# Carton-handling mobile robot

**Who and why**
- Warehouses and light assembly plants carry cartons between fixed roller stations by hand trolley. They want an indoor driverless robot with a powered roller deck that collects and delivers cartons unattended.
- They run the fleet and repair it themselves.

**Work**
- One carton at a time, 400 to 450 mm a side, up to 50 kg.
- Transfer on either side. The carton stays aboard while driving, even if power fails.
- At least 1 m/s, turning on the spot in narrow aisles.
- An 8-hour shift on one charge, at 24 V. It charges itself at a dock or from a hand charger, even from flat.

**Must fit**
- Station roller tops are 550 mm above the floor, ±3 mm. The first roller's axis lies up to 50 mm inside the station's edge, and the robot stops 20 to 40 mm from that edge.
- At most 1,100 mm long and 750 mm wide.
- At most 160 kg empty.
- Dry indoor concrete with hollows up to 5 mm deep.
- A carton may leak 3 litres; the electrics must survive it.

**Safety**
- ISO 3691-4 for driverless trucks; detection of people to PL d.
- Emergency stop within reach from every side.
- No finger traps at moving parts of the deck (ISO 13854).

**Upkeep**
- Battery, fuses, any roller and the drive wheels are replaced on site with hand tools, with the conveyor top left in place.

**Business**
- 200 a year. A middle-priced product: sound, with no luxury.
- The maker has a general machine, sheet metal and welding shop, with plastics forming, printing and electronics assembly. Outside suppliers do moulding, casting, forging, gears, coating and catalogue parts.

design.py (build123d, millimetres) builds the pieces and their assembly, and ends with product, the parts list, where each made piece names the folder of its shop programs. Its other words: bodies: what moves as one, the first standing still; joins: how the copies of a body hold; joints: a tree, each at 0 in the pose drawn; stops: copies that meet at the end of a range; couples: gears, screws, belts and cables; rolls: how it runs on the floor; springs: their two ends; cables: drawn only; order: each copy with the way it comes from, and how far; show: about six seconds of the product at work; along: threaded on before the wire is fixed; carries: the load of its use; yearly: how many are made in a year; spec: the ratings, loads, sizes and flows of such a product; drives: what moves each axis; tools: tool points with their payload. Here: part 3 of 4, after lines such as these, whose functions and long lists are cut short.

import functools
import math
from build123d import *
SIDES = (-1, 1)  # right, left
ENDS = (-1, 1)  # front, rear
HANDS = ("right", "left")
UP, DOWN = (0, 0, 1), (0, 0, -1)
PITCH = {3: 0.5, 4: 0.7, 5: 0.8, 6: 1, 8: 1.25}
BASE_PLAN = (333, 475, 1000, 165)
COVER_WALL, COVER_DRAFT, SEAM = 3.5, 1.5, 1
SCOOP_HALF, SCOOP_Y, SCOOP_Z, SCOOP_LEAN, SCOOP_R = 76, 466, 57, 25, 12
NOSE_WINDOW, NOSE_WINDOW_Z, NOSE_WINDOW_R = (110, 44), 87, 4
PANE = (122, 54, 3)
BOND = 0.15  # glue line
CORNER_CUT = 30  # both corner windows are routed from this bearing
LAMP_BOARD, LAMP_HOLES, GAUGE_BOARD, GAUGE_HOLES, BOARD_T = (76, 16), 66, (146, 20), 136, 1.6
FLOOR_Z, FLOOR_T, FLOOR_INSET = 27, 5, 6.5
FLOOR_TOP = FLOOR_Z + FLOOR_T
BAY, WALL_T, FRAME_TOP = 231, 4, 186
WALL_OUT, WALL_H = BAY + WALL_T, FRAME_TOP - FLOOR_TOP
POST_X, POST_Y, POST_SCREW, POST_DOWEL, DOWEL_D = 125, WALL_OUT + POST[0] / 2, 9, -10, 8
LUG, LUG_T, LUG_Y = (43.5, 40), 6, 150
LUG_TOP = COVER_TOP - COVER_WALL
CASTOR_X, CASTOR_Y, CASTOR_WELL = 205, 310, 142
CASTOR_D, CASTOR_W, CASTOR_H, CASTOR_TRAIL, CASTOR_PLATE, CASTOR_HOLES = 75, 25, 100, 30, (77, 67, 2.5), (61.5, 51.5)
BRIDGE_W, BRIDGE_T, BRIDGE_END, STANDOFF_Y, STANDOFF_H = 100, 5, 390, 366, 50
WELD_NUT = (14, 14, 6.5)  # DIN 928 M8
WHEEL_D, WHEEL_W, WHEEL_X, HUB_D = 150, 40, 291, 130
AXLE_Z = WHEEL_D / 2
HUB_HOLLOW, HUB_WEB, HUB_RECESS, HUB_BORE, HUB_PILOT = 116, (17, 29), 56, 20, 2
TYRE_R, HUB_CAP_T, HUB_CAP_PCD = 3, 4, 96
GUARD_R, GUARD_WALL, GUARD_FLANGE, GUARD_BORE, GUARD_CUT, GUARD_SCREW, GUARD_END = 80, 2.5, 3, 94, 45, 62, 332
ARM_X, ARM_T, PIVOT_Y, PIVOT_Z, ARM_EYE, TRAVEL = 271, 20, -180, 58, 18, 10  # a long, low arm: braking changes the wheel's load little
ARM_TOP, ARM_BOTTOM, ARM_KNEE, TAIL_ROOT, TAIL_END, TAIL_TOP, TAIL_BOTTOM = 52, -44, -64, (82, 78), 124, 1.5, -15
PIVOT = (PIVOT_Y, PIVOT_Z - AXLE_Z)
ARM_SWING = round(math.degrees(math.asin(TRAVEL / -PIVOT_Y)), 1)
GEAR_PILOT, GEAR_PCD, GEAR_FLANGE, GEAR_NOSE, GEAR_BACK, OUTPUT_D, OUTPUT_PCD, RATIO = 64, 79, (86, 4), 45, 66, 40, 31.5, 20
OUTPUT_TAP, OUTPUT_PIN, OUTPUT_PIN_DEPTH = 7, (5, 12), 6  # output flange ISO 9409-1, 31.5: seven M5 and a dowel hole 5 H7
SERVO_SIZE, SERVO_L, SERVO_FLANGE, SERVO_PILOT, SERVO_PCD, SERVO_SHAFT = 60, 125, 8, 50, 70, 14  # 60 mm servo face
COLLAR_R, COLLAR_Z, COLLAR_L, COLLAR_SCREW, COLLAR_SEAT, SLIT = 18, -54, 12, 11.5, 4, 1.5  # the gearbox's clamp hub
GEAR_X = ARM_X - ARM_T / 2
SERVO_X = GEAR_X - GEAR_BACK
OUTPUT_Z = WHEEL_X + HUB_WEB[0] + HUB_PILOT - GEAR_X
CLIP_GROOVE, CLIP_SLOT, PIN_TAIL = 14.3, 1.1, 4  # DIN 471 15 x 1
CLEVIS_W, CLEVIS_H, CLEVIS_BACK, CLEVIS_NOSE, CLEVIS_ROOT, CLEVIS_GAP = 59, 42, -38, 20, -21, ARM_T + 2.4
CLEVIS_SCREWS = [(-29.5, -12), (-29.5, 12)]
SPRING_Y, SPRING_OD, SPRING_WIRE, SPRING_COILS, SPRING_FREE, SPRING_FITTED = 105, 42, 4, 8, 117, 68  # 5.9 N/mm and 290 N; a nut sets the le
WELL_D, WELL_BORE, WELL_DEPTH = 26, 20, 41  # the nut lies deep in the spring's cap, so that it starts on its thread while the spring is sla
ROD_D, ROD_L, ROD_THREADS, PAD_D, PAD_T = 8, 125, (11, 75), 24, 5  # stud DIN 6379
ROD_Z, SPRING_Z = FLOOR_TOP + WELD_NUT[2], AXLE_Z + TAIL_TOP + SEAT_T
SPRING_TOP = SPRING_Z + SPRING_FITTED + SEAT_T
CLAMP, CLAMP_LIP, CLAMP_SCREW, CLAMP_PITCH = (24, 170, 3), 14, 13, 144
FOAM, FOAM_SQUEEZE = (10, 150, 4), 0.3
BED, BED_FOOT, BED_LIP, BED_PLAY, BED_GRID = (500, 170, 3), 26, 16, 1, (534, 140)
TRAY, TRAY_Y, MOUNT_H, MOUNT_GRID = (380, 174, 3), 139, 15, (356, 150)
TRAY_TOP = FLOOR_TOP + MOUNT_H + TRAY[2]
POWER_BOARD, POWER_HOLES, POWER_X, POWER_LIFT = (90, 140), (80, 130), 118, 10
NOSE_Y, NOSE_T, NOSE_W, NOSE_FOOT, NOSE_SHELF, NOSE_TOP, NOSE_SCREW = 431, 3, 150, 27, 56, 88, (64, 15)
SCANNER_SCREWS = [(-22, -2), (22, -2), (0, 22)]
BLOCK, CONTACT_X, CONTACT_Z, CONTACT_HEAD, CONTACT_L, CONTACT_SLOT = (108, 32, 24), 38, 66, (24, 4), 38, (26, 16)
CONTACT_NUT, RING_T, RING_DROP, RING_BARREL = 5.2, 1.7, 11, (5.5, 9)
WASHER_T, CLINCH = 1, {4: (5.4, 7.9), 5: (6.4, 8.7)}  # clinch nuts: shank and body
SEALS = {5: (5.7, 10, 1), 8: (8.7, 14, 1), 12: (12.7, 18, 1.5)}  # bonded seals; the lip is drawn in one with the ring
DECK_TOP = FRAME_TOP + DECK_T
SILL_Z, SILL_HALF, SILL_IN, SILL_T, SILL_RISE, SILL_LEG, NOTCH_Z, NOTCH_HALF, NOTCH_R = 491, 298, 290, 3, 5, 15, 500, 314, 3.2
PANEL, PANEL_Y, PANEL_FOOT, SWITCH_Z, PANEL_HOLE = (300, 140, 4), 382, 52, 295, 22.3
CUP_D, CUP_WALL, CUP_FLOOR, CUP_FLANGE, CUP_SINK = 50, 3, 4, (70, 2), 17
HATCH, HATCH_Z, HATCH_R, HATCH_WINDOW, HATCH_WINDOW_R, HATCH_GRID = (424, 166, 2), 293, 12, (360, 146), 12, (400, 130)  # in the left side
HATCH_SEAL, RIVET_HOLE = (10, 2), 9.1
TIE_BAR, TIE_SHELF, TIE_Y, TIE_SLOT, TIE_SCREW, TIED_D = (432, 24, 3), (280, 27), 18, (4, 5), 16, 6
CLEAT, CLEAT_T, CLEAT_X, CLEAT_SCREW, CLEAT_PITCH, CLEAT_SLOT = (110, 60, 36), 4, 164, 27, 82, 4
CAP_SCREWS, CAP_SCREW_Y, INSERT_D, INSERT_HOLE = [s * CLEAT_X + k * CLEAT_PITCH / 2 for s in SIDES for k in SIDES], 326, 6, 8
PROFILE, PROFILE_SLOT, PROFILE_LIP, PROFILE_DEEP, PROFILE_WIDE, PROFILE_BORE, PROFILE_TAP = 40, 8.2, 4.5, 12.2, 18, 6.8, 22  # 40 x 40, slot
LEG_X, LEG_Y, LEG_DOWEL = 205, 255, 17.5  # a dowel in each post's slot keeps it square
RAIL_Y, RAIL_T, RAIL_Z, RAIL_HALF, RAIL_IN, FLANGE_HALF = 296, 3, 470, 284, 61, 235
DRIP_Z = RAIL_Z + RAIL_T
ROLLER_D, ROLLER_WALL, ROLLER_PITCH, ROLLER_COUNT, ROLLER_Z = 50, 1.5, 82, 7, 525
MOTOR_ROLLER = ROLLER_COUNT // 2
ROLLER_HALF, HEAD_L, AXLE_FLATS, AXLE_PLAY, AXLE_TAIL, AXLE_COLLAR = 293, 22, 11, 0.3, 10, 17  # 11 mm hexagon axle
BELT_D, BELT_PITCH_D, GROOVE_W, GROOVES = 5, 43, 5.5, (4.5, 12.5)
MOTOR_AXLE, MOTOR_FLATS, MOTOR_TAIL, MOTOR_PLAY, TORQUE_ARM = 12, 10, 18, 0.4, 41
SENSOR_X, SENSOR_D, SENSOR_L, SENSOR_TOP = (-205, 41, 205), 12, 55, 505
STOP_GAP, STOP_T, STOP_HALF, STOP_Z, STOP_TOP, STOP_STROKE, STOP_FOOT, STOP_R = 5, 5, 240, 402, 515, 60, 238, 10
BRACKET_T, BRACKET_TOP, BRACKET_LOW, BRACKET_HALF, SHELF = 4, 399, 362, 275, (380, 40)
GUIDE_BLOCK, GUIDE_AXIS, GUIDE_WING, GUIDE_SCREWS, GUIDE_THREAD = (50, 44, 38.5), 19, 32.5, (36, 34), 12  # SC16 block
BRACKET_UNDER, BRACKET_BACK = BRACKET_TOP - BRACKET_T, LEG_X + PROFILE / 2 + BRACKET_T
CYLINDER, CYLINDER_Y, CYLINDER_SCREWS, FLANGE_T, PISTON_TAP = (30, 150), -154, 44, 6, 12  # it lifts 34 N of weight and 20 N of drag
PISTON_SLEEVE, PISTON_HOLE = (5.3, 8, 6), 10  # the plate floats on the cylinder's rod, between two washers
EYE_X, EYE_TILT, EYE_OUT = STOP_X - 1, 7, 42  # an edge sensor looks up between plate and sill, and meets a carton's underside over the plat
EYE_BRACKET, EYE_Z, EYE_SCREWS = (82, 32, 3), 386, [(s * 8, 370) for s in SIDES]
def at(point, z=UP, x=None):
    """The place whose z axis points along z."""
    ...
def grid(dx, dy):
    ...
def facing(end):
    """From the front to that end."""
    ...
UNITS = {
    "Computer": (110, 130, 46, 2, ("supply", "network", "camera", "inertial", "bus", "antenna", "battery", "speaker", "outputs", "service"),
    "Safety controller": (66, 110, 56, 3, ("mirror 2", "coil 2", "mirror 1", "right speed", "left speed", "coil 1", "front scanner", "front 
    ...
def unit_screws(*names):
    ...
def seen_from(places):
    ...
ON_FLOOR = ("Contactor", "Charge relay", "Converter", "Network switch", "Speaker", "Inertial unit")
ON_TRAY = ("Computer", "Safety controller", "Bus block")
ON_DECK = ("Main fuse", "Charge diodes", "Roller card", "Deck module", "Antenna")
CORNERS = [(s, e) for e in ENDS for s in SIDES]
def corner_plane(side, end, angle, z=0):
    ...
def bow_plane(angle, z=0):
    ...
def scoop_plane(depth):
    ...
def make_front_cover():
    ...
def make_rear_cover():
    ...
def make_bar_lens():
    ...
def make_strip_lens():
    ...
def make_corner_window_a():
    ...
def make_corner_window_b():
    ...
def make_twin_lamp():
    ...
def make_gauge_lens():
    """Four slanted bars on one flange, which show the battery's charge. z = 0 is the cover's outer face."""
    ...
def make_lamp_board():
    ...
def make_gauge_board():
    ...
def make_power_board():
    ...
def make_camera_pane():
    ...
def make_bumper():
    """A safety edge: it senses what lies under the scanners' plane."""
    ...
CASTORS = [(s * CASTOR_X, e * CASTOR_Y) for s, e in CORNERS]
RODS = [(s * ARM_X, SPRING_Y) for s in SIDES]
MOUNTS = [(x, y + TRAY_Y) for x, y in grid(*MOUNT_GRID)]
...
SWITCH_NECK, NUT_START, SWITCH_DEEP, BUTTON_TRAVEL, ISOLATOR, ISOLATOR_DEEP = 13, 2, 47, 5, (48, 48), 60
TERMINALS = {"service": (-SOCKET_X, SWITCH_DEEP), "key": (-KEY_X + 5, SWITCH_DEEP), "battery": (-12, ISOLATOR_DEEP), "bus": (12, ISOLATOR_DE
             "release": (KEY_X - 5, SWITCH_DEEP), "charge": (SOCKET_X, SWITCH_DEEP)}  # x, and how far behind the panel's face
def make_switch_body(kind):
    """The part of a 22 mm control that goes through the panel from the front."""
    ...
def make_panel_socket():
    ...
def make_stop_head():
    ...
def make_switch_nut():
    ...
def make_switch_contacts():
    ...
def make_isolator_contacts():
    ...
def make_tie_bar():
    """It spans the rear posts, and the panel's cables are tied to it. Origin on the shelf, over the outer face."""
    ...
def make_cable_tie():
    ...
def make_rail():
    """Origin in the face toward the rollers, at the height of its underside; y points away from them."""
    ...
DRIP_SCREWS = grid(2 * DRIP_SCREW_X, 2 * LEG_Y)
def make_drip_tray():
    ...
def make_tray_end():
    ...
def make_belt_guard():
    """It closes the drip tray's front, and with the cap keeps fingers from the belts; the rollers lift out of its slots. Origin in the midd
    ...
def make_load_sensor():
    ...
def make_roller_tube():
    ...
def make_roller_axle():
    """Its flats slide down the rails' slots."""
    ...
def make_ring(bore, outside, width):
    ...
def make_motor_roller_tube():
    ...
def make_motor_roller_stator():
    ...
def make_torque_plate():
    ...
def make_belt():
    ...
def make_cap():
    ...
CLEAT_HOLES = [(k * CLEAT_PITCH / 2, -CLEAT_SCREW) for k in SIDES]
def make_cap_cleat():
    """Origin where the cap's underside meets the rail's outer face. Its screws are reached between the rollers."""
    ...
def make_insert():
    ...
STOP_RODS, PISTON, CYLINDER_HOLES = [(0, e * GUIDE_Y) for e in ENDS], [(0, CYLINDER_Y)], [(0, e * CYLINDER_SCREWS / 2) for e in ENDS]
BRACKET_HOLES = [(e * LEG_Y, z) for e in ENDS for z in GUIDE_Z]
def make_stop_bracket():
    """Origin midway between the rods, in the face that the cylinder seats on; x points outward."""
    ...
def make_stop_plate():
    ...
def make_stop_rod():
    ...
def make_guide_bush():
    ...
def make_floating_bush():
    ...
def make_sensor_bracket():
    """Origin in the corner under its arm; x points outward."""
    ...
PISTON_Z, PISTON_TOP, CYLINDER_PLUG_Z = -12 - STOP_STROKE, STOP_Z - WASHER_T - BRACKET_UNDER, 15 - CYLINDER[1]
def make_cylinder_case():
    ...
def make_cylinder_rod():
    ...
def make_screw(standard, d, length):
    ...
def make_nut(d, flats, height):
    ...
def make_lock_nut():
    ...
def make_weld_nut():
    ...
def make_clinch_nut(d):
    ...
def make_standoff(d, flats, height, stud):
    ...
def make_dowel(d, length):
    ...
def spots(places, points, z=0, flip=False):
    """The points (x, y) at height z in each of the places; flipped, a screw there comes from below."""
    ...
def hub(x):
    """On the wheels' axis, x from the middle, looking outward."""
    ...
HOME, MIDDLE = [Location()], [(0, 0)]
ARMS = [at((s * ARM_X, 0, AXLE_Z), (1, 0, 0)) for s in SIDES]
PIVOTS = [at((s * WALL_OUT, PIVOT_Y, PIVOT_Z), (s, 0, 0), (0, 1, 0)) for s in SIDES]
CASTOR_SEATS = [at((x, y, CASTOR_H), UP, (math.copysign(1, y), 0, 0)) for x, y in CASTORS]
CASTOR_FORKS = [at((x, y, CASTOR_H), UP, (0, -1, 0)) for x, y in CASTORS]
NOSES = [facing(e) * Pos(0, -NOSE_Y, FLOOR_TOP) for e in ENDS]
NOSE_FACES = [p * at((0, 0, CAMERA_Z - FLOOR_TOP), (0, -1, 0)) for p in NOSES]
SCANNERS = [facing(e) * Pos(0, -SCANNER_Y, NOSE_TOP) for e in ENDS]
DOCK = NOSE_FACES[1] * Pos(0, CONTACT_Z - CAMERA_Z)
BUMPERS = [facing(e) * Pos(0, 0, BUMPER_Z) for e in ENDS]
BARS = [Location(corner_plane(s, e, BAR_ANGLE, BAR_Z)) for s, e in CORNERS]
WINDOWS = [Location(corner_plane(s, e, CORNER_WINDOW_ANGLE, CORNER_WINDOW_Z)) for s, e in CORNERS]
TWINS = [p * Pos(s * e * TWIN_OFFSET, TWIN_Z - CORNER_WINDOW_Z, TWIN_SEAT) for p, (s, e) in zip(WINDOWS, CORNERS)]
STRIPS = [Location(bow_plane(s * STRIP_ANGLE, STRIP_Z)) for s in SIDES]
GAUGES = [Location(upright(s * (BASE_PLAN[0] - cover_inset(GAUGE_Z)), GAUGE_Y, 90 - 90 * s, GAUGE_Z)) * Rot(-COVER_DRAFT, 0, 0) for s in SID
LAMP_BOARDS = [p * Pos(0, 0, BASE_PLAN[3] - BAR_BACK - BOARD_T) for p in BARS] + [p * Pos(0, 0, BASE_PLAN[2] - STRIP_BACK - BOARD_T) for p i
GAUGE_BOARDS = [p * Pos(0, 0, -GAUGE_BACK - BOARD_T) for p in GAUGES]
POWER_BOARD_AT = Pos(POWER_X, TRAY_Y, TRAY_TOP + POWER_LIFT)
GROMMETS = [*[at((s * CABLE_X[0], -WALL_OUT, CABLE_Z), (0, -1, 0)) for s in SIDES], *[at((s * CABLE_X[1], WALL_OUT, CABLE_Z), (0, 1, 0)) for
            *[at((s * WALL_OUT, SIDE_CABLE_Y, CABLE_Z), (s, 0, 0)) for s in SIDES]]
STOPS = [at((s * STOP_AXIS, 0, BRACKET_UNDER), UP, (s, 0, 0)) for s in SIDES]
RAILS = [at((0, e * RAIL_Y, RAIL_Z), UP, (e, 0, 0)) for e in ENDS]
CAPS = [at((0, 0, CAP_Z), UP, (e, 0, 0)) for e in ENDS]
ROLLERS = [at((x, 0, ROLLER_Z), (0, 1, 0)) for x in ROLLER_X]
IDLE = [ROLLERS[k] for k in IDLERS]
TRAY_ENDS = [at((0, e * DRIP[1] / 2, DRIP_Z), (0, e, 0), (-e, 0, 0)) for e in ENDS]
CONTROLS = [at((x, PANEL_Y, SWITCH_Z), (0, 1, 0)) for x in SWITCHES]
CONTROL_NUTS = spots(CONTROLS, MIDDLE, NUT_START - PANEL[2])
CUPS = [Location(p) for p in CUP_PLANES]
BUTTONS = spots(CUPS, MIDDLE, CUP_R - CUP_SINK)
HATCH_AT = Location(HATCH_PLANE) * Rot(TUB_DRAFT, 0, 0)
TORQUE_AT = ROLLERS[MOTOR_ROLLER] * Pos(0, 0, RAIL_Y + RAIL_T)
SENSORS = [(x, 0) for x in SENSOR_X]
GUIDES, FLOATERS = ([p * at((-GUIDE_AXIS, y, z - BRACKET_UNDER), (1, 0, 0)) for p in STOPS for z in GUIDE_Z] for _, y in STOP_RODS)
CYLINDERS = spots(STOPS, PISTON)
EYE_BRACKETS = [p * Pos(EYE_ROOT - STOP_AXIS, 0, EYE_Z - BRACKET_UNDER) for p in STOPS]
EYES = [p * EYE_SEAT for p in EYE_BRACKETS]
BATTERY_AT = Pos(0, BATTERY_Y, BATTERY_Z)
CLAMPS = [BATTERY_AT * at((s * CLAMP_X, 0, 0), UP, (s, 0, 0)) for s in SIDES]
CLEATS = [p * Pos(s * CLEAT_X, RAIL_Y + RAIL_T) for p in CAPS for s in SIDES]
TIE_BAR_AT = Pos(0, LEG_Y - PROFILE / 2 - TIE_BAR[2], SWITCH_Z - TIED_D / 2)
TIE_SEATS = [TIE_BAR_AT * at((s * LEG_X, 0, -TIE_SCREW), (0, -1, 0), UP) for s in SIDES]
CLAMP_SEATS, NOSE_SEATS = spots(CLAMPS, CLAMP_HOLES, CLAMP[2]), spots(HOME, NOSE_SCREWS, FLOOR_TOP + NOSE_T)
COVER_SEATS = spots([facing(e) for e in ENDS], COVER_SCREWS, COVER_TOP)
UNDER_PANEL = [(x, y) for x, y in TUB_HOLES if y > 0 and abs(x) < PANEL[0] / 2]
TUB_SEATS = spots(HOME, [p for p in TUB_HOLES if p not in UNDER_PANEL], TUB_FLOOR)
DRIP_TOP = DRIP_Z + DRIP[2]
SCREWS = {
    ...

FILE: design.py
    "Gearbox screw": ("ISO4762", 4, 16, spots(hub(GEAR_X), GEAR_SCREWS, -GEAR_FLANGE[1], True)),
    "Servo screw": ("ISO4762", 5, 20, spots(hub(SERVO_X), SERVO_SCREWS, -SERVO_FLANGE, True)),
    "Collar screw": ("ISO4762", 4, 12, [p * at((COLLAR_SEAT, COLLAR_SCREW, COLLAR_Z), (1, 0, 0)) for p in hub(GEAR_X)]),
    "Guard screw": ("ISO7380", 4, 12, spots(hub(ARM_X + ARM_T / 2), GUARD_SCREWS, GUARD_FLANGE)),
    "Wheel screw": ("ISO4762", 5, 16, spots(hub(WHEEL_X), WHEEL_SCREWS, HUB_WEB[1])),
    "Hub cap screw": ("ISO10642", 4, 10, spots(hub(WHEEL_X + WHEEL_W), HUB_CAP_SCREWS, HUB_CAP_T)),
    "Clevis screw": ("ISO4762", 8, 70, spots(PIVOTS, CLEVIS_SCREWS, CLEVIS_W)),
    "Bed screw": ("ISO7380", 5, 14, spots(HOME, BED_SCREWS, DECK_TOP + BED[2])),
    "Clamp screw": ("ISO4762", 5, 12, spots(CLAMP_SEATS, MIDDLE, WASHER_T)),
    "Floor unit screw": ("ISO4762", 4, 8, unit_screws(*ON_FLOOR)),
    "Drive screw": ("ISO4762", 4, 8, unit_screws("Servo drive")),
    "Tray unit screw": ("ISO4762", 4, 8, unit_screws(*ON_TRAY)),
    "Tray screw": ("ISO7380", 4, 8, spots(HOME, MOUNTS, TRAY_TOP)),
    "Board screw": ("ISO7380", 3, 6, spots([POWER_BOARD_AT], grid(*POWER_HOLES), BOARD_T)),
    "Scanner screw": ("ISO4762", 4, 10, spots(SCANNERS, SCANNER_SCREWS, -NOSE_T, True)),
    "Camera screw": ("ISO4762", 4, 10, spots(NOSE_FACES[:1], CAMERA_HOLES, -NOSE_T, True)),
    "Block screw": ("ISO4762", 4, 12, spots([DOCK], BLOCK_HOLES, -NOSE_T, True)),
    "Nose screw": ("ISO4762", 5, 10, spots(NOSE_SEATS, MIDDLE, WASHER_T)),
    "Lamp screw": ("TAPPING", 2.9, 9.5, spots(LAMP_BOARDS, [(s * LAMP_HOLES / 2, 0) for s in SIDES], 0, True) + spots(GAUGE_BOARDS, [(s * GAUGE_HOLES / 2, 0) for s in SIDES], 0, True)),
    "Cover screw": ("ISO4017", 5, 10, spots(COVER_SEATS, MIDDLE, WASHER_T)),
    "Post screw": ("ISO7380", 8, 30, spots(HOME, LEGS, FRAME_TOP, True)),
    "Deck screw": ("ISO4762", 8, 25, spots(HOME, DECK_SCREWS, DECK_TOP)),
    "Deck unit screw": ("ISO4762", 4, 12, unit_screws(*ON_DECK)),
    "Cylinder screw": ("ISO4762", 4, 10, spots(CYLINDERS, CYLINDER_HOLES, -FLANGE_T, True)),
    "Guide screw": ("ISO4762", 5, 14, spots(GUIDES[:2] + FLOATERS + GUIDES[2:], grid(*GUIDE_SCREWS), -BRACKET_T, True)),
    "Sensor screw": ("ISO4762", 4, 8, [p * at((-EYE_BRACKET[2] - BRACKET_T, y, z - EYE_Z), (-1, 0, 0)) for p in EYE_BRACKETS for y, z in EYE_SCREWS]),
    "Stop screw": ("ISO7380", 8, 20, spots(STOPS, STOP_RODS, STOP_Z + STOP_T - BRACKET_UNDER)),
    "Piston screw": ("ISO7380", 5, 16, spots(CYLINDERS, MIDDLE, PISTON_TOP + 2 * WASHER_T + PISTON_SLEEVE[2])),
    "Tie bar screw": ("ISO4762", 6, 14, TIE_SEATS),
    "Bracket screw": ("ISO4762", 6, 14, [at((s * BRACKET_BACK, y, z), (s, 0, 0)) for s in SIDES for y, z in BRACKET_HOLES]),
    "Tub screw": ("ISO7380", 5, 14, spots(TUB_SEATS, MIDDLE, WASHER_T)),
    "Panel screw": ("ISO7380", 5, 16, spots(HOME, UNDER_PANEL, TUB_FLOOR + PANEL[2])),
    "Hatch screw": ("ISO7380", 6, 25, spots([HATCH_AT], grid(*HATCH_GRID), RIVET_NUT_HT + HATCH[2])),
    "Torque screw": ("ISO4762", 6, 14, spots([TORQUE_AT], [(TORQUE_ARM, 0)], RAIL_T)),
    "Drip tray screw": ("ISO7380", 5, 10, spots(HOME, DRIP_SCREWS, DRIP_TOP + SEALS[5][2])),
    "Cap screw": ("ISO7380", 5, 10, spots(CAPS, [(x, CAP_SCREW_Y) for x in CAP_SCREWS], -CLEAT_T, True)),
    "Cleat screw": ("ISO4762", 5, 8, [p * at((x, -RAIL_T, z), (0, -1, 0)) for p in CLEATS for x, z in CLEAT_HOLES]),
    "Rail screw": ("ISO4762", 8, 25, spots(HOME, LEGS, DRIP_TOP + SEALS[8][2])),
}


def placed(piece, places):
    return [p * piece for p in places]


def screws(name):
    return placed(make_screw(*SCREWS[name][:3]), SCREWS[name][3])


def units(name):
    return placed(make_unit(name), UNITS[name][5])


if __name__ == "__main__":
    thin_nut, switch_nut, contacts = make_nut(12, 18, 6), make_switch_nut(), make_switch_contacts()
    assembly = Compound(children=[
        Pos(0, 0, FLOOR_Z) * make_base_plate(),  # Base plate-1
        *placed(make_side_wall(), [at((x, 0, FLOOR_TOP), (1, 0, 0)) for x in (-WALL_OUT, BAY)]),  # Side wall
        *placed(make_cross_wall(), [facing(e) * at((0, -BAY, FLOOR_TOP), (0, -1, 0)) for e in ENDS]),  # Cross wall
        *placed(make_frame_post(), POSTS),  # Frame post
        *placed(make_castor_bridge(), CASTOR_SEATS),  # Castor bridge
        *placed(make_lug(), [at((s * WALL_OUT, y, LUG_TOP - LUG_T), UP, (s, 0, 0)) for s in SIDES for y in (-LUG_Y, 0, LUG_Y)]),  # Lug
        *placed(make_weld_nut(), spots(CASTOR_SEATS, grid(*CASTOR_HOLES), BRIDGE_T) + spots(HOME, RODS, FLOOR_TOP) + spots(PIVOTS, CLEVIS_SCREWS, -WALL_T, True)),  # Weld nut
        *placed(make_grommet(), GROMMETS),  # Grommet
        *placed(make_castor_plate(), CASTOR_SEATS),  # Castor plate
        *placed(make_castor_fork(), CASTOR_FORKS),  # Castor fork
        *placed(make_castor_wheel(), CASTOR_FORKS),  # Castor wheel
        *screws("Castor screw"),  # Castor screw
        *placed(make_arm(), ARMS),  # Arm
        *placed(make_pivot_bush(), [p * at((*PIVOT, k * ARM_T / 2), (0, 0, k)) for p in ARMS for k in SIDES]),  # Pivot bush
        *placed(make_clevis(), PIVOTS),  # Clevis
        *placed(make_pivot_pin(), PIVOTS),  # Pivot pin
        *placed(make_circlip(), spots(PIVOTS, MIDDLE, -0.05 - CLIP_SLOT)),  # Circlip
        *screws("Clevis screw"),  # Clevis screw
        *placed(make_gearbox_case(), hub(GEAR_X)),  # Gearbox case
        *placed(make_gearbox_input(), hub(GEAR_X)),  # Gearbox input
        *placed(make_gearbox_output(), hub(GEAR_X)),  # Gearbox output
        *screws("Gearbox screw"),  # Gearbox screw
        *placed(make_servo_stator(), hub(SERVO_X)),  # Servo stator
        *placed(make_servo_rotor(), hub(SERVO_X)),  # Servo rotor
        *screws("Servo screw"),  # Servo screw
        *screws("Collar screw"),  # Collar screw
        *placed(make_wheel_guard(), hub(ARM_X + ARM_T / 2)),  # Wheel guard
        *screws("Guard screw"),  # Guard screw
        *placed(make_wheel_hub(), hub(WHEEL_X)),  # Wheel hub
        *placed(make_tyre(), hub(WHEEL_X)),  # Tyre

        *placed(make_wheel_dowel(), spots(hub(WHEEL_X), [WHEEL_DOWEL], HUB_WEB[0] + HUB_PILOT + DOWEL_SHANK)),  # Wheel dowel
        *screws("Wheel screw"),  # Wheel screw
        *placed(make_hub_cap(), hub(WHEEL_X + WHEEL_W)),  # Hub cap
        *screws("Hub cap screw"),  # Hub cap screw
        *placed(make_bump_stop(), spots(HOME, [(s * ARM_X, 0) for s in SIDES], LUG_TOP - LUG_T, True)),  # Bump stop
        *placed(make_guide_rod(), spots(HOME, RODS, ROD_Z)),  # Guide rod
        *placed(make_drop_pad(), spots(HOME, RODS, ROD_Z)),  # Drop pad
        *placed(make_spring_seat(), spots(HOME, RODS, AXLE_Z + TAIL_TOP)),  # Spring seat
        *placed(make_spring(), spots(HOME, RODS, SPRING_Z)),  # Spring
        *placed(make_spring_cap(), spots(HOME, RODS, SPRING_TOP, True)),  # Spring cap
        *placed(make_lock_nut(), spots(HOME, RODS, SPRING_TOP - WELL_DEPTH)),  # Spring nut
        BATTERY_AT * make_battery_bed(),  # Battery bed-1
        *placed(make_clinch_nut(5), spots(CLAMPS, CLAMP_HOLES, -BED[2], True)),  # Bed nut
        *screws("Bed screw"),  # Bed screw
        BATTERY_AT * make_battery(),  # Battery-1
        *placed(make_battery_clamp(), CLAMPS),  # Battery clamp
        *placed(make_clamp_foam(), [p * at((-CLAMP_LIP, 0, CLAMP_LIP), (-1, 0, -1), (1, 0, -1)) * Pos(FOAM[0] / 2 + 2, 0) for p in CLAMPS]),  # Clamp foam
        *placed(make_ring(5.3, 10, WASHER_T), CLAMP_SEATS + NOSE_SEATS),  # Washer
        *screws("Clamp screw"),  # Clamp screw
        *units("Contactor"),  # Contactor
        *units("Charge relay"),  # Charge relay
        *units("Converter"),  # Converter
        *units("Network switch"),  # Network switch
        *units("Speaker"),  # Speaker
        *units("Inertial unit"),  # Inertial unit
        *screws("Floor unit screw"),  # Floor unit screw
        *units("Servo drive"),  # Servo drive
        *screws("Drive screw"),  # Drive screw
        *placed(make_tray_mount(), spots(HOME, MOUNTS, FLOOR_TOP)),  # Tray mount
        Pos(0, TRAY_Y, FLOOR_TOP + MOUNT_H) * make_electronics_tray(),  # Electronics tray-1
        *placed(make_clinch_nut(4), spots(HOME, seen_from(unit_screws(*ON_TRAY)), FLOOR_TOP + MOUNT_H, True)),  # Tray nut
        *screws("Tray screw"),  # Tray screw
        *units("Computer"),  # Computer
        *units("Safety controller"),  # Safety controller
        *units("Bus block"),  # Bus block
        *screws("Tray unit screw"),  # Tray unit screw
        *placed(make_standoff(3, 5.5, POWER_LIFT, 6), spots(HOME, POWER_SCREWS, TRAY_TOP)),  # Board standoff
        POWER_BOARD_AT * make_power_board(),  # Power board-1
        *screws("Board screw"),  # Board screw
        *placed(make_nose_bracket(), NOSES),  # Nose bracket
        *screws("Nose screw"),  # Nose screw
        *placed(make_scanner(), SCANNERS),  # Scanner
        *screws("Scanner screw"),  # Scanner screw
        NOSE_FACES[0] * make_camera(),  # Camera-1
        *screws("Camera screw"),  # Camera screw
        DOCK * make_charging_block(),  # Charging block-1
        *screws("Block screw"),  # Block screw
        *placed(make_charging_contact(), spots([DOCK], CONTACTS, BLOCK[2])),  # Charging contact
        *placed(make_nut(6, 10, CONTACT_NUT), [p for z in (0, -CONTACT_NUT - RING_T) for p in spots([DOCK], CONTACTS, z, True)]),  # Contact nut
        *placed(make_ring_terminal(), spots([DOCK], CONTACTS, -CONTACT_NUT, True)),  # Ring terminal
        *placed(make_standoff(5, 8, STANDOFF_H, 8), [Pos(s * CASTOR_X, e * STANDOFF_Y, CASTOR_H + BRIDGE_T) for s, e in CORNERS]),  # Cover standoff
        facing(-1) * make_front_cover(),  # Front cover-1
        facing(1) * make_rear_cover(),  # Rear cover-1
        *placed(make_ring(5.3, 15, WASHER_T), COVER_SEATS + TUB_SEATS),  # Large washer
        *screws("Cover screw"),  # Cover screw
        *placed(make_bumper(), BUMPERS),  # Bumper
        Location(scoop_plane(COVER_WALL + BOND + PANE[2])) * Pos(0, NOSE_WINDOW_Z - SCOOP_Z) * make_camera_pane(),  # Camera pane-1
        *placed(make_bar_lens(), BARS[:2]),  # Head lens
        *placed(make_bar_lens(), BARS[2:]),  # Tail lens
        *placed(make_strip_lens(), STRIPS),  # Strip lens
        *placed(make_gauge_lens(), GAUGES),  # Gauge lens
        *placed(make_corner_window_a(), WINDOWS[::3]),  # Corner window A
        *placed(make_corner_window_b(), WINDOWS[1:3]),  # Corner window B
        *placed(make_twin_lamp(), TWINS),  # Twin lamp
        *placed(make_lamp_board(), LAMP_BOARDS),  # Lamp board
        *placed(make_gauge_board(), GAUGE_BOARDS),  # Gauge board
        *screws("Lamp screw"),  # Lamp screw
        *placed(make_dowel(DOWEL_D, 24), spots(HOME, DOWELS, FRAME_TOP - DOWEL_DEPTH) + spots(HOME, LEG_DOWELS, FRAME_TOP)),  # Dowel
        Pos(0, 0, FRAME_TOP) * make_deck_plate(),  # Deck plate-1
        Pos(0, 0, FRAME_TOP) * make_kerb_strip(),  # Kerb strip-1
        *screws("Deck screw"),  # Deck screw
        *placed(make_deck_post(), spots(HOME, LEGS, DECK_TOP)),  # Deck post
        *screws("Post screw"),  # Post screw
        *units("Main fuse"),  # Main fuse
        *units("Charge diodes"),  # Charge diodes
        *units("Roller card"),  # Roller card
        *units("Deck module"),  # Deck module
        *units("Antenna"),  # Antenna
        *screws("Deck unit screw"),  # Deck unit screw
        *placed(make_slot_nut(), [at((s * (LEG_X + PROFILE / 2 - PROFILE_LIP), y, z), (s, 0, 0), UP) for s in SIDES for y, z in BRACKET_HOLES]
                + spots(TIE_SEATS, MIDDLE, -TIE_BAR[2] - PROFILE_LIP)),  # Slot nut
        TIE_BAR_AT * make_tie_bar(),  # Tie bar-1
        *screws("Tie bar screw"),  # Tie bar screw
        *placed(make_cable_tie(), spots([TIE_BAR_AT], [(x, TIE_Y) for x, _ in TERMINALS.values()])),  # Cable tie
        *placed(make_stop_bracket(), STOPS),  # Stop bracket
        *screws("Bracket screw"),  # Bracket screw
        *placed(make_cylinder_case(), CYLINDERS),  # Cylinder case
        *placed(make_cylinder_rod(), CYLINDERS),  # Cylinder rod
        *placed(make_guide_bush(), GUIDES),  # Guide bush
        *placed(make_floating_bush(), FLOATERS),  # Floating bush
        *screws("Guide screw"),  # Guide screw
        *screws("Cylinder screw"),  # Cylinder screw
        *placed(make_stop_rod(), spots(STOPS, STOP_RODS, STOP_Z - BRACKET_UNDER)),  # Stop rod
        *placed(make_stop_plate(), spots(STOPS, MIDDLE, STOP_Z - BRACKET_UNDER)),  # Stop plate
        *screws("Stop screw"),  # Stop screw
        *placed(make_ring(5.3, 15, WASHER_T), [p * Pos(0, 0, PISTON_TOP + z) for p in CYLINDERS for z in (0, WASHER_T + PISTON_SLEEVE[2])]),  # Piston washer
        *placed(make_ring(*PISTON_SLEEVE), spots(CYLINDERS, MIDDLE, PISTON_TOP + WASHER_T)),  # Piston sleeve
        *screws("Piston screw"),  # Piston screw
        *placed(make_sensor_bracket(), EYE_BRACKETS),  # Sensor bracket
        *screws("Sensor screw"),  # Sensor screw
        *placed(make_load_sensor(), spots(EYES, MIDDLE, EYE_BRACKET[2] + EYE_OUT)),  # Edge sensor
        *placed(thin_nut, spots(EYES, MIDDLE, EYE_BRACKET[2]) + spots(EYES, MIDDLE, 0, True)),  # Edge sensor nut
        Location() * make_tub(),  # Tub-1
        *screws("Tub screw"),  # Tub screw
        *placed(make_rivet_nut_nut(), spots([HATCH_AT], grid(*HATCH_GRID))),  # Rivet nut
        HATCH_AT * Pos(0, 0, RIVET_NUT_HT) * make_hatch(),  # Hatch-1
        HATCH_AT * Pos(0, 0, RIVET_NUT_HT - HATCH_SEAL[1]) * make_hatch_seal(),  # Hatch seal-1
        *screws("Hatch screw"),  # Hatch screw
        *placed(make_sill(), [at((s * SILL_X, 0, SILL_Z), (0, -s, 0), (s, 0, 0)) for s in SIDES]),  # Sill
        Pos(0, PANEL_Y, TUB_FLOOR) * make_switch_panel(),  # Switch panel-1
        *screws("Panel screw"),  # Panel screw
        *placed(make_button_cup(), CUPS),  # Button cup
        *placed(make_switch_body("stop"), BUTTONS),  # Emergency stop body
        *placed(make_stop_head(), BUTTONS),  # Emergency stop head
        *placed(switch_nut, spots(BUTTONS, MIDDLE, NUT_START - CUP_FLOOR)),  # Emergency stop nut
        *placed(contacts, BUTTONS),  # Emergency stop contacts
        CONTROLS[0] * make_panel_socket(),  # Service socket body-1
        CONTROL_NUTS[0] * switch_nut,  # Service socket nut-1
        CONTROLS[1] * make_switch_body("key"),  # Key switch body-1
        CONTROL_NUTS[1] * switch_nut,  # Key switch nut-1
        CONTROLS[1] * contacts,  # Key switch contacts-1
        CONTROLS[2] * make_switch_body("knob"),  # Isolator body-1
        CONTROL_NUTS[2] * switch_nut,  # Isolator nut-1
        CONTROLS[2] * make_isolator_contacts(),  # Isolator contacts-1
        CONTROLS[3] * make_switch_body("button"),  # Release button body-1
        CONTROL_NUTS[3] * switch_nut,  # Release button nut-1
        CONTROLS[3] * contacts,  # Release button contacts-1
        CONTROLS[4] * make_panel_socket(),  # Charge socket body-1
        CONTROL_NUTS[4] * switch_nut,  # Charge socket nut-1
        *placed(make_rail(), RAILS),  # Rail
        *placed(make_clinch_nut(5), spots(HOME, DRIP_SCREWS, RAIL_Z, True)),  # Rail nut
        *placed(make_ring(*SEALS[8]), spots(HOME, LEGS, DRIP_TOP)),  # Rail seal
        *screws("Rail screw"),  # Rail screw
        Pos(0, 0, DRIP_Z) * make_drip_tray(),  # Drip tray-1
        TRAY_ENDS[0] * make_belt_guard(),  # Belt guard-1
        TRAY_ENDS[1] * make_tray_end(),  # Tray end-1
        *placed(make_ring(*SEALS[5]), spots(HOME, DRIP_SCREWS, DRIP_TOP)),  # Tray seal
        *screws("Drip tray screw"),  # Drip tray screw
        *placed(make_load_sensor(), spots(HOME, SENSORS, SENSOR_TOP)),  # Load sensor
        *placed(make_ring(*SEALS[SENSOR_D]), spots(HOME, SENSORS, DRIP_TOP)),  # Sensor seal
        *placed(thin_nut, spots(HOME, SENSORS, DRIP_TOP + SEALS[SENSOR_D][2]) + spots(HOME, SENSORS, DRIP_Z, True)),  # Sensor nut
        *placed(make_roller_tube(), IDLE),  # Roller tube
        *placed(make_roller_axle(), IDLE),  # Roller axle
        ROLLERS[MOTOR_ROLLER] * make_motor_roller_tube(),  # Motor roller tube-1
        ROLLERS[MOTOR_ROLLER] * make_motor_roller_stator(),  # Motor roller stator-1
        TORQUE_AT * make_torque_plate(),  # Torque plate-1
        *screws("Torque screw"),  # Torque screw
        *placed(make_nut(6, 10, 5.2), spots([TORQUE_AT], [(TORQUE_ARM, 0)], -RAIL_T, True)),  # Torque nut
        *placed(thin_nut, [at((0, -RAIL_Y - RAIL_T, ROLLER_Z), (0, -1, 0)), TORQUE_AT * Pos(0, 0, RAIL_T)]),  # Axle nut
        *placed(make_belt(), [p * Pos(0, 0, GROOVES[k % 2] - ROLLER_HALF) for k, p in enumerate(ROLLERS[:-1])]),  # Belt
        *placed(make_cap(), CAPS),  # Cap
        *placed(make_insert(), spots(CAPS, [(x, CAP_SCREW_Y) for x in CAP_SCREWS], 0, True)),  # Insert
        *placed(make_cap_cleat(), CLEATS),  # Cap cleat
        *screws("Cap screw"),  # Cap screw
        *screws("Cleat screw"),  # Cleat screw
    ])

# ---------------------------------------------------------------- the product

STEEL, ALLOY, TURNING = "mild steel S235", "aluminium 6061-T6", "free-cutting steel 11SMnPb30"
BLUE, BLACK, PAINT, BLUE_PAINT, ZINC, YELLOW = "#3f4380 plastic", "#1c1c1f plastic", "#202024 paint", "#3f4380 paint", "zinc steel", "#d8d2a0 plastic"


def made(name, material, finish, folder=None, **more):
    return {name: {"folder": folder or name.lower().replace(" ", "_"), "material": material, "finish": finish, **more}}


def bought(what, material, finish, parts, **more):
    """parts: each piece of the unit with its grams, or its grams and threads."""
    rows = {name: v if isinstance(v, tuple) else (v,) for name, v in parts.items()}
    return {name: {"bought": what, "material": material, "finish": finish, "grams": v[0], **({"threads": v[1]} if v[1:] else {}), **more} for name, v in rows.items()}


def thread(d, points, start, end, male=False, pitch=None):
    return [{"male": male, "d": d, "pitch": pitch or PITCH[d], "from": [x, y, start], "to": [x, y, end]} for x, y in points]


def control(name, what, head="black plastic", grams=28):
    """grams: of its contact block, if it has one."""
    pieces = bought(what, "PA6", "grey plastic", {f"{name} body": (14, thread(22, MIDDLE, -SWITCH_NECK, -0.5, True, 1.5)),
                                                  f"{name} nut": (4, thread(22, MIDDLE, -NUT_START - 6, -NUT_START, pitch=1.5)), **({f"{name} contacts": grams} if grams else {})})
    pieces[f"{name} body"]["finish"] = head
    return pieces


def of(name, *numbers):
    return [f"{name}-{n}" for n in numbers]


def share(name, count, k=0, parts=1):
    """The k-th of so many equal shares of a piece's copies."""
    return of(name, *range(k * count // parts + 1, (k + 1) * count // parts + 1))


def set_of(name, k=0, parts=1):
    return share(name, len(SCREWS[name][3]), k, parts)


def put(copies, way=UP, travel=40):
    return {"put": copies, "from": [round(v, 4) for v in way], "travel": travel}


def out_of(place, sign=1):
    return tuple(Plane(place).z_dir * sign)


def drive_in(name, k=0, parts=1):
    """The step that puts in a share of those screws, all along the first one's axis."""
    copies = set_of(name, k, parts)
    return put(copies, out_of(SCREWS[name][3][k * len(copies)]), SCREWS[name][2] + 2)


def pairs(first, second, how):
    return [[a, b, how] for a, b in zip(first, second)]


def hinge(name, on, point, axis, **more):
    return {"name": name, "type": "hinge", "on": on, "moves": name, "at": list(point), "axis": list(axis), **more}


EMERGENCY_STOP = "emergency stop button 22 mm, 40 mm head, twist release, 2 NC"
PIECES = {
    **made("Base plate", STEEL, PAINT), **made("Side wall", STEEL, PAINT), **made("Cross wall", STEEL, PAINT),
    **made("Frame post", STEEL, PAINT), **made("Castor bridge", STEEL, PAINT), **made("Lug", STEEL, PAINT),
    **made("Arm", STEEL, ZINC), **made("Clevis", ALLOY, "aluminium"), **made("Pivot pin", "alloy steel 42CrMo4", "steel"),
    **made("Wheel guard", "ABS", BLUE), **made("Wheel hub", ALLOY, "aluminium"), **made("Tyre", "TPU", YELLOW), **made("Hub cap", "ABS", BLACK),
    **made("Drop pad", "rubber", "black rubber"), **made("Spring seat", TURNING, ZINC), **made("Spring", "spring steel", "blackened steel"), **made("Spring cap", TURNING, ZINC),
    **made("Battery bed", "aluminium 5052-H32", "aluminium"), **made("Battery clamp", STEEL, ZINC), **made("Electronics tray", "aluminium 5052-H32", "aluminium"), **made("Nose bracket", STEEL, PAINT),
    **made("Power board", "FR4", "green"), **made("Lamp board", "FR4", "white"), **made("Gauge board", "FR4", "white"),
    **made("Charging block", "acetal (POM)", BLACK), **made("Charging contact", "brass C360", "nickel"),
    **made("Front cover", "ABS", BLUE), **made("Rear cover", "ABS", BLUE), **made("Camera pane", "acrylic", "#0c0c10 plastic"),
    **made("Head lens", "resin", "#f4f2e4 plastic", "bar_lens"), **made("Tail lens", "resin", "#b02a24 plastic", "bar_lens"), **made("Strip lens", "resin", "#8f9be0 plastic"),
    **made("Gauge lens", "resin", YELLOW), **made("Corner window A", "resin", "#26283c plastic"), **made("Corner window B", "resin", "#26283c plastic"),
    **made("Deck plate", "aluminium 5052-H32", PAINT), **made("Deck post", "aluminium 6063-T6", "aluminium"), **made("Tie bar", "aluminium 5052-H32", "aluminium"),
    **made("Stop bracket", STEEL, PAINT), **made("Stop plate", STEEL, PAINT), **made("Stop rod", "hardened shaft steel", "steel"), **made("Sensor bracket", STEEL, ZINC),
    **made("Tub", "ABS", BLUE), **made("Sill", "aluminium 6063-T6", BLUE_PAINT), **made("Switch panel", STEEL, PAINT), **made("Hatch", "aluminium 5052-H32", BLUE_PAINT), **made("Button cup", "PA12", "#e0c020 plastic"),
    **made("Rail", STEEL, BLUE_PAINT), **made("Drip tray", STEEL, BLUE_PAINT), **made("Torque plate", STEEL, ZINC), **made("Cap", "ABS", BLACK), **made("Cap cleat", STEEL, ZINC),
    **made("Tray end", STEEL, BLUE_PAINT), **made("Belt guard", STEEL, BLUE_PAINT),
    **bought("conveyor roller 50 x 1.5, 592 between rails, sealed ball bearings, two belt grooves, 11 mm hexagon axle, 160 kg", "steel", "#d6d6dc paint", {"Roller tube": 1170, "Roller axle": 530}),
    **bought("swivel castor, top plate 77 x 67, 75 x 25 polyurethane, 75 kg", ZINC, ZINC, {"Castor plate": 153, "Castor fork": 194}),
    **bought("swivel castor, top plate 77 x 67, 75 x 25 polyurethane, 75 kg", "rubber", "grey", {"Castor wheel": 87}),
    **bought("planetary gearbox 64 mm, ISO 9409-1 flange output on taper roller bearings, 20:1, 40 N m, sealed", "steel", "blackened steel", {
        "Gearbox case": (1050, thread(5, SERVO_SCREWS, -GEAR_BACK, 14 - GEAR_BACK)),
        "Gearbox output": (380, thread(5, WHEEL_SCREWS, OUTPUT_Z - OUTPUT_TAP, OUTPUT_Z)), "Gearbox input": (120, [{"male": False, "d": 4, "pitch": PITCH[4], "from": [-SLIT / 2, COLLAR_SCREW, COLLAR_Z], "to": [-12, COLLAR_SCREW, COLLAR_Z]}])}),
    **bought("brushless servo motor 60 mm, 24 V 200 W, 3000 rpm, 0.64 N m, with spring brake, 2500-line encoder and a second sin/cos safety encoder, PL d", "aluminium", "black paint",
             {"Servo stator": 1250, "Servo rotor": 350}),
    **bought("motor roller 50 mm, 24 V 50 W, planetary gear, 0.1 to 0.61 m/s, 1.8 N m, two belt grooves", "steel", "#d6d6dc paint", {"Motor roller tube": 1250,
        "Motor roller stator": (1100, [t for e in ENDS for t in thread(MOTOR_AXLE, MIDDLE, e * RAIL_Y, e * (RAIL_Y + MOTOR_TAIL), True, 1)])}),
    **bought("electric cylinder 24 V 20 W, 100 N, 60 mm stroke, 60 mm/s, self-locking screw, with end switches", "aluminium", "aluminium", {"Cylinder case": 380,
        "Cylinder rod": (70, thread(5, MIDDLE, PISTON_TOP - PISTON_TAP, PISTON_TOP))}),
    **{name: part for bush, kind in (("Guide bush", "self-aligning"), ("Floating bush", "self-aligning and floating 2 mm each way"))
       for name, part in bought(f"housed linear plain bush 16, {kind}, dry polymer liner, block 50 x 44 x 38.5, 5 kN static", "aluminium", "aluminium", {bush: (180, thread(5, grid(*GUIDE_SCREWS), 0, GUIDE_THREAD))}).items()},
    **bought("stepped locating pin, press shank 5 m6 x 6.5, nose 4.9 x 5.5, hardened", "steel", "steel", {"Wheel dowel": 1.8}),
    **bought("spacer sleeve 5.3 x 8 x 6, steel", "steel", ZINC, {"Piston sleeve": 1.3}),
    **bought("stud DIN 6379 M8 x 125, 10.9", "alloy steel 10.9", "blackened steel", {"Guide rod": (42, thread(ROD_D, MIDDLE, 0, -ROD_THREADS[0], True) + thread(ROD_D, MIDDLE, ROD_TOP - ROD_THREADS[1], ROD_TOP, True))}),
    **bought("blind rivet nut M6, flat head, sheet 3-5.5, steel", ZINC, ZINC, {"Rivet nut": (4.7, thread(RIVET_NUT_D, MIDDLE, RIVET_NUT_HT - RIVET_NUT_L + RIVET_NUT_TL, RIVET_NUT_HT - RIVET_NUT_L))}),
    **{name: part for d, seal, grams in ((5, "Tray seal", 0.3), (8, "Rail seal", 0.5), (SENSOR_D, "Sensor seal", 1.2))
       for name, part in bought(f"bonded seal M{d}, {' x '.join(map(str, SEALS[d]))}, nitrile", ZINC, ZINC, {seal: grams}).items()},
    **bought("pressure-sensitive safety edge 22 x 8, self-adhesive, with lead and end resistor, PL d", "rubber", "black rubber", {"Bumper": 190}),
    **bought("self-adhesive EPDM strip 22 x 2", "rubber", "black rubber", {"Kerb strip": 90}),
    **bought("self-adhesive EPDM foam tape 10 x 2", "foam", "black rubber", {"Hatch seal": 2}),
    **bought("square weld nut DIN 928 M8", "mild steel", PAINT, {"Weld nut": (7, thread(8, MIDDLE, 0, WELD_NUT[2]))}),
    **{name: part for washer in ("Large washer", "Piston washer") for name, part in bought("large or penny washer ISO7093 M5, 15 x 1", "mild steel", "blackened steel", {washer: 1.2}).items()},
    **bought("angled ring terminal 90 degrees, 6 mm2, M6", "copper, tinned", "tin", {"Ring terminal": 2.4}),
    **bought("self-adhesive EPDM foam tape 10 x 4", "foam", "black rubber", {"Clamp foam": 1}),
    **bought("cable tie 3.6 x 140, nylon, 180 N", "PA66", "black plastic", {"Cable tie": 0.3}, flexible=True),
    **bought("flanged composite bush 15 x 17 x 9, flange 23", "mild steel strip with sintered bronze and PTFE lining", "tin-plated steel", {"Pivot bush": 4.8}),
    **bought("shaft circlip DIN 471 15 x 1, groove 14.3 x 1.1", "spring steel", "blackened steel", {"Circlip": 0.7}, flexible=True),
    **bought("snap-in cable grommet for a 30 mm hole, 4 mm panel", "rubber", "black rubber", {"Grommet": 5}),
    **bought("round drive belt 5 mm, endless, 272 long", "polyurethane rubber", "#3f4380", {"Belt": 6.4}),
    **bought("rubber buffer 15 x 12, M5 stud", "rubber", "black rubber", {"Bump stop": (6, thread(5, MIDDLE, -LUG_T, 0, True))}),
    **bought("rubber mount 15 x 15, M4 stud and M4 nut", "rubber", "black rubber", {"Tray mount": (8, thread(4, MIDDLE, -FLOOR_T, 0, True) + thread(4, MIDDLE, MOUNT_H - 6, MOUNT_H))}),
    **bought("hexagon standoff M3 x 10, male and female, brass", "brass", "brass", {"Board standoff": (2, thread(3, MIDDLE, -6, 0, True) + thread(3, MIDDLE, POWER_LIFT - 6, POWER_LIFT))}),
    **bought("hexagon standoff M5 x 50, male and female, steel", "steel", ZINC, {"Cover standoff": (21, thread(5, MIDDLE, -8, 0, True) + thread(5, MIDDLE, STANDOFF_H - 10, STANDOFF_H))}),
    **bought("T-slot nut for profile, slot 8, M6, drop-in with ball, steel", "steel", ZINC, {"Slot nut": (13.8, thread(6, MIDDLE, -6.4, 1.2))}),
    **bought("battery pack, lithium iron phosphate, 24 V 72 Ah, with protection board, thermistor and two handles", "steel", "black paint", {"Battery": 18000}),
    **bought("sealed fuse box, one input, two outputs fused 50 A and 30 A, 32 V DC, IP67", "PA6", "black plastic", {"Main fuse": 70}),
    **bought("ideal diode combiner, two inputs of 40 A, 32 V, with a minus terminal, potted, IP67", "aluminium", "aluminium", {"Charge diodes": 180}),
    **bought("DC contactor 24 V coil, 100 A, with precharge and mirror contact", "PA6", "black plastic", {"Contactor": 420}),
    **bought("charge relay 24 V coil, 50 A, with mirror contact", "PA6", "black plastic", {"Charge relay": 160}),
    **bought("DC converter 24 V to 19 V, 60 W, isolated", "aluminium", "aluminium", {"Converter": 220}),
    **bought("Ethernet switch, 5 ports, 24 V 3 W", "steel", "grey paint", {"Network switch": 240}),
    **bought("active speaker 5 V 3 W, USB", "ABS", "black plastic", {"Speaker": 110}),
    **bought("inertial unit, six axes, 5 V, USB", "aluminium", "#c0601e paint", {"Inertial unit": 45}),
    **bought("servo drive 24 V, 15 A, 35 A peak, CAN, safe torque off, safe brake control, brake chopper, and a logic supply of its own that feeds the brake output", "aluminium", "black paint", {"Servo drive": 350}),
    **bought("fanless navigation computer 19 V 30 W, with radio, CAN and digital outputs", "aluminium", "aluminium", {"Computer": 950}),
    **bought("safety controller 24 V 5 W, PL d, with two sin/cos speed monitor inputs, contactor monitoring and CAN", "PA6", "#e0c020 plastic", {"Safety controller": 330}),
    **bought("distribution block 32 V 80 A, with plug-in blade fuses", "PA6", "grey plastic", {"Bus block": 210}),
    **bought("motor roller card 24 V, 3 A, 5 A peak, IP67", "ABS", "black plastic", {"Roller card": 130}),
    **bought("Ethernet input and output module 24 V, with two 2 A motor bridges on a supply of their own, IP67", "PA6", "grey plastic", {"Deck module": 280}),
    **bought("antenna 2.4 and 5 GHz, IP67", "ABS", "black plastic", {"Antenna": 35}),
    **bought("safety laser scanner 24 V 6 W, 270 degrees, PL d, 80 x 80 x 95", "aluminium", "#101012 plastic", {"Scanner": (800, thread(4, SCANNER_SCREWS, 0, 8))}),
    **bought("stereo depth camera 5 V 3 W, USB", "aluminium", "black paint", {"Camera": (95, thread(4, CAMERA_HOLES, 0, 8))}),
    **bought("diffuse photoelectric sensor M12 x 1, 24 V, 100 mm", "brass", "nickel", {"Load sensor": (22, thread(SENSOR_D, MIDDLE, -SENSOR_L, 0, True, 1))}),
    **bought("laser photoelectric sensor M12 x 1, class 1, background suppression, 24 V, 150 mm", "brass", "nickel", {"Edge sensor": (22, thread(SENSOR_D, MIDDLE, -SENSOR_L, 0, True, 1))}),
    **bought("twin LED marker lamp 24 V 1 W, amber", "PC", "#e0b040 plastic", {"Twin lamp": 9}),
    **control("Emergency stop", EMERGENCY_STOP, "yellow plastic"), **bought(EMERGENCY_STOP, "PA6", "red plastic", {"Emergency stop head": 14}),
    **control("Key switch", "key switch 22 mm for run, stop and push, 2 NO", "chrome"), **control("Isolator", "rotary isolator switch 22 mm, 63 A at 24 V DC", "red plastic", 150),
    **control("Release button", "industrial push button 22 mm, momentary, 1 NO + 1 NC", "blue plastic"),
    **control("Service socket", "panel socket 22 mm, RJ45", grams=0), **control("Charge socket", "panel socket 22 mm, two shrouded poles, 24 V 20 A, and a pilot contact that the plug forces open", grams=0),
    **{name: {"bought": what} for name, what in (
        ("Contact nut", "ISO4032 M6"), ("Torque nut", "ISO4032 M6"),
        ("Spring nut", "ISO7040 M8"), ("Sensor nut", "ISO4035 M12x1"), ("Edge sensor nut", "ISO4035 M12x1"), ("Axle nut", "ISO4035 M12x1"), ("Insert", "INSERT M5x6"), ("Dowel", "ISO2338 8x24"),
        ("Washer", "ISO7089 M5"), ("Tray nut", "CLINCH M4"), ("Rail nut", "CLINCH M5"), ("Bed nut", "CLINCH M5"))},
    **{name: {"bought": f"{standard} {'' if standard == 'TAPPING' else 'M'}{d}x{length}"} for name, (standard, d, length, _) in SCREWS.items()},
}
for name in ("Hub cap screw", "Cover screw", "Hatch screw"):
    PIECES[name]["finish"] = "blackened steel"

BODIES, JOINS, JOINTS, DRIVES, COUPLES, TRAVEL_STOPS, SPRINGS, ORDER = {"frame": ["Base plate-1"]}, [], [], [], [], [], [], []

# Frame
ORDER += [{"put": ["Base plate-1"]}, put(of("Side wall", 1, 2)), *[put(of("Weld nut", 19 + 2 * i, 20 + 2 * i), (-s, 0, 0), 10) for i, s in enumerate(SIDES)], put(of("Cross wall", 1, 2)),
          put(of("Frame post", 1, 2, 3, 4), UP, WALL_H), put(of("Castor bridge", 1, 2, 3, 4), UP, WALL_H), put(share("Lug", 6)),
          put(share("Weld nut", 18)),  # those of the guide rods are welded on a slave screw, so that the base plate's thread runs on in theirs
          *[put(of("Grommet", k + 1), out_of(p), 10) for k, p in enumerate(GROMMETS)]]
JOINS += [[piece, "Base plate-1", "weld"] for name, count in (("Side wall", 2), ("Cross wall", 2), ("Frame post", 4), ("Castor bridge", 4)) for piece in share(name, count)]
JOINS += pairs(of("Side wall", 1, 2, 1, 2), of("Cross wall", 1, 1, 2, 2), "weld") + pairs(share("Frame post", 4), of("Cross wall", 1, 1, 2, 2), "weld")
JOINS += pairs(share("Castor bridge", 4), of("Cross wall", 1, 1, 2, 2), "weld") + pairs(share("Lug", 6), of("Side wall", 1, 1, 1, 2, 2, 2), "weld")

JOINS += pairs(share("Weld nut", 22), [bridge for bridge in share("Castor bridge", 4) for _ in range(4)] + ["Base plate-1"] * 2 + of("Side wall", 1, 1, 2, 2), "weld")
JOINS += pairs(share("Grommet", 6), of("Cross wall", 1, 1, 2, 2) + of("Side wall", 1, 2), "snap")

# Castors
for k, (x, y) in enumerate(CASTORS, 1):
    BODIES |= {f"castor {k}": of("Castor fork", k), f"castor wheel {k}": of("Castor wheel", k)}
    JOINTS += [hinge(f"castor {k}", "frame", (x, y, CASTOR_H), UP), hinge(f"castor wheel {k}", f"castor {k}", (x, y + CASTOR_TRAIL, CASTOR_D / 2), (1, 0, 0))]
    ORDER += [put([f"Castor {part}-{k}" for part in ("plate", "fork", "wheel")], DOWN, CASTOR_H)]
ORDER += [drive_in("Castor screw"), put(of("Bump stop", 1, 2), DOWN, 10)]

# Drive units: 0.64 N m x 20 x 0.9 gives 11 N m at the wheel, and 3000 rpm gives 1.2 m/s. Spring and unit press each wheel down with 520 N, less 15 N
# for each mm of hollow and 47 N under braking: a stop at rated torque needs a friction of 0.31 on a flat floor, and 0.37 in a hollow of 5 mm.
for i, (s, hand) in enumerate(zip(SIDES, HANDS)):
    arm, wheel, rotor, k, out, inward = f"{hand} arm", f"{hand} wheel", f"{hand} rotor", i + 1, (s, 0, 0), (-s, 0, 0)
    one = lambda *names: [f"{name}-{k}" for name in names]
    bushes, axle = share("Pivot bush", 4, i, 2), (s * WHEEL_X, 0, AXLE_Z)
    BODIES |= {arm: one("Arm", "Spring seat", "Gearbox case", "Servo stator", "Wheel guard") + bushes + [c for n in ("Gearbox", "Servo", "Guard") for c in set_of(n + " screw", i, 2)],
               wheel: one("Gearbox output", "Wheel dowel", "Wheel hub", "Tyre", "Hub cap") + set_of("Wheel screw", i, 2) + set_of("Hub cap screw", i, 2), rotor: one("Servo rotor", "Gearbox input", "Collar screw")}
    JOINS += [[*one("Tyre", "Wheel hub"), "overmould"], [*one("Spring seat", "Arm"), "press"], [*one("Gearbox input", "Servo rotor"), "clamp"],
              [*one("Drop pad", "Guide rod"), "press"], [*one("Wheel dowel", "Wheel hub"), "press"], [*one("Circlip", "Pivot pin"), "snap"], *pairs(bushes, one("Arm", "Arm"), "press")]
    JOINTS += [hinge(arm, "frame", (s * ARM_X, PIVOT_Y, PIVOT_Z), (1, 0, 0), range=[-ARM_SWING, ARM_SWING], holds_by="load"),
               hinge(wheel, arm, axle, (1, 0, 0)), hinge(rotor, arm, axle, (1, 0, 0))]
    COUPLES += [{"follows": rotor, "drive": wheel, "ratio": RATIO, "between": one("Gearbox input", "Gearbox output"), "unit": True}]
    DRIVES += [{"joint": wheel, "by": one("Servo stator", "Servo rotor"), "rated": 11, "peak": 33, "speed": 3000 * 6 // RATIO, "brake": True}]
    TRAVEL_STOPS += [{"joint": arm, "at": ARM_SWING, "between": one("Arm", "Bump stop")}, {"joint": arm, "at": -ARM_SWING, "between": one("Arm", "Drop pad")}]
    SPRINGS += [{"copy": f"Spring-{k}", "from": [arm, [s * ARM_X, SPRING_Y, SPRING_Z]], "to": ["frame", [s * ARM_X, SPRING_Y, SPRING_Z + SPRING_FITTED]]}]
    ORDER += [{"group": wheel, "steps": [{"put": one("Wheel hub")}, {"put": one("Tyre"), "in_place": "poured"}, put(one("Wheel dowel"), inward)]},
              {"group": f"{hand} drive", "steps": [
                  {"put": one("Arm")}, put(bushes[:1], (-1, 0, 0), 12), put(bushes[1:], (1, 0, 0), 12), put(one("Spring seat"), UP, 12),
                  put(one("Gearbox case", "Gearbox input", "Gearbox output"), inward, 60), drive_in("Gearbox screw", i, 2),
                  put(one("Servo stator", "Servo rotor"), inward), drive_in("Servo screw", i, 2), put(one("Collar screw"), (0, s, 0)), put(one("Wheel guard"), out), drive_in("Guard screw", i, 2),
                  put([f"@{wheel}"], out, 60), drive_in("Wheel screw", i, 2), put(one("Hub cap"), out, 10), drive_in("Hub cap screw", i, 2),
                  put(one("Clevis"), (0, -1, 0), 50), put(one("Pivot pin"), out, CLEVIS_W + 10), put(one("Circlip"), inward, 8)]},
              put(one("Drop pad"), UP, 10), put([f"@{hand} drive"], out, 300), drive_in("Clevis screw", i, 2),
              put(one("Guide rod"), UP, ROD_L), put(one("Spring"), UP, SPRING_FREE), put(one("Spring cap"), UP, 60), put(one("Spring nut"), UP, 60)]  # with the arm on its pad the nut is on its thread before the spring bears

# Electrics of the base
ORDER += [put([copy for name in ON_FLOOR for copy in share(name, len(UNITS[name][5]))], UP, WALL_H), drive_in("Floor unit screw"),
          {"group": "tray", "steps": [{"put": ["Electronics tray-1"]}, put(share("Tray nut", 6), DOWN, 5), put([f"{name}-1" for name in ON_TRAY]), drive_in("Tray unit screw"),
                                      put(share("Board standoff", 4), UP, 10), put(["Power board-1"]), drive_in("Board screw")]},
          put(share("Tray mount", 4), UP, WALL_H), *[step for i, s in enumerate(SIDES) for step in (put(of("Servo drive", i + 1), (-s, 0, 0)), drive_in("Drive screw", i, 2))],
          put(["@tray"], UP, WALL_H), drive_in("Tray screw")]
JOINS += pairs(share("Tray nut", 6), ["Electronics tray-1"] * 6, "press")
for i, (e, load) in enumerate(zip(ENDS, ("Camera", "Block"))):
    ahead = (0, e, 0)
    fitting = [put(["Camera-1"], ahead)] if e < 0 else [
        {"group": "contacts", "steps": [{"put": ["Charging block-1"]}, put(share("Charging contact", 3), ahead),
                                       *[put(copies, (0, -e, 0), 15) for copies in (share("Contact nut", 6, 0, 2), share("Ring terminal", 3), share("Contact nut", 6, 1, 2))]]}, put(["@contacts"], ahead)]
    ORDER += [*fitting[:-1], {"group": f"nose {i + 1}", "steps": [{"put": of("Nose bracket", i + 1)}, put(of("Scanner", i + 1)), drive_in("Scanner screw", i, 2), fitting[-1], drive_in(load + " screw")]},
              put([f"@nose {i + 1}"], UP, WALL_H), put(share("Washer", 8, 2 + i, 4), UP, 5), drive_in("Nose screw", i, 2)]

# Covers, each with its lamps. They slide off endwise under the top module; an open spanner turns their screws in the scanner slot.
LAMP_COUNT = len(LAMP_BOARDS) + len(GAUGE_BOARDS)
LENSES = [*zip(of("Head lens", 1, 2) + of("Tail lens", 1, 2), BARS), *zip(of("Strip lens", 1, 2), STRIPS), *zip(of("Gauge lens", 1, 2), GAUGES)]
CORNER_WINDOWS = ["Corner window A-1", "Corner window B-1", "Corner window B-2", "Corner window A-2"]
ORDER += [put(share("Cover standoff", 4))]
for i, (e, shell) in enumerate(zip(ENDS, ("Front cover-1", "Rear cover-1"))):
    steps = [{"put": [shell]}, put(of("Bumper", i + 1), (0, e, 0), 60)]
    JOINS += [[f"Bumper-{i + 1}", shell, "glue"]]
    for k, ((piece, place), board) in enumerate(zip(LENSES, share("Lamp board", 6) + share("Gauge board", 2))):
        if place.position.Y * e > 0 and not piece.startswith("Strip") or piece.startswith("Strip") and e < 0:
            ORDER += [{"group": piece, "steps": [{"put": [piece]}, put([board], out_of(place, -1), 10), drive_in("Lamp screw", k, LAMP_COUNT)]}]
            way = out_of(Location(bow_plane(0)) if piece.startswith("Strip") else Location(corner_plane(*CORNERS[k], CORNER_CUT)) if k < 4 else place, -1)
            steps += [put(["@" + piece], way, 15)]
            JOINS += [[piece, shell, "glue"]]
    for k in (2 * i, 2 * i + 1):
        steps += [put([CORNER_WINDOWS[k]], out_of(Location(corner_plane(*CORNERS[k], CORNER_CUT)), -1), 15), put(of("Twin lamp", k + 1), out_of(WINDOWS[k], -1), 20)]
        JOINS += [[CORNER_WINDOWS[k], shell, "glue"], [f"Twin lamp-{k + 1}", CORNER_WINDOWS[k], "glue"]]
    if e < 0:
        steps += [put(["Camera pane-1"], (0, 1, 0), 10)]
        JOINS += [["Camera pane-1", shell, "glue"]]
    ORDER += [{"group": shell, "steps": steps}, put(["@" + shell], (0, e, 0), BASE_PLAN[1]), put(share("Large washer", len(COVER_SEATS), i, 2), UP, 5), drive_in("Cover screw", i, 2)]

# Top module
ORDER += [put(of("Dowel", 1, 2), UP, 20),
          {"group": "deck", "steps": [{"put": ["Deck plate-1"]}, put(of("Dowel", 3, 4, 5, 6), UP, 20), put(share("Deck post", 4)), drive_in("Post screw"), put(["Kerb strip-1"]),
                                      put([f"{name}-1" for name in ON_DECK]), drive_in("Deck unit screw")]},
          put(["@deck"], UP, 60), drive_in("Deck screw"), put(share("Slot nut", 10), UP, LEG_L), put(["Tie bar-1"], (0, -1, 0)), drive_in("Tie bar screw"),
          {"group": "bed", "steps": [{"put": ["Battery bed-1"]}, put(share("Bed nut", 4), DOWN, 5)]}, put(["@bed"], UP, LEG_L), drive_in("Bed screw")]
JOINS += pairs(share("Dowel", 6), of("Frame post", 1, 4) + ["Deck plate-1"] * 4, "press") + [["Kerb strip-1", "Deck plate-1", "glue"]] + pairs(share("Bed nut", 4), ["Battery bed-1"] * 4, "press")
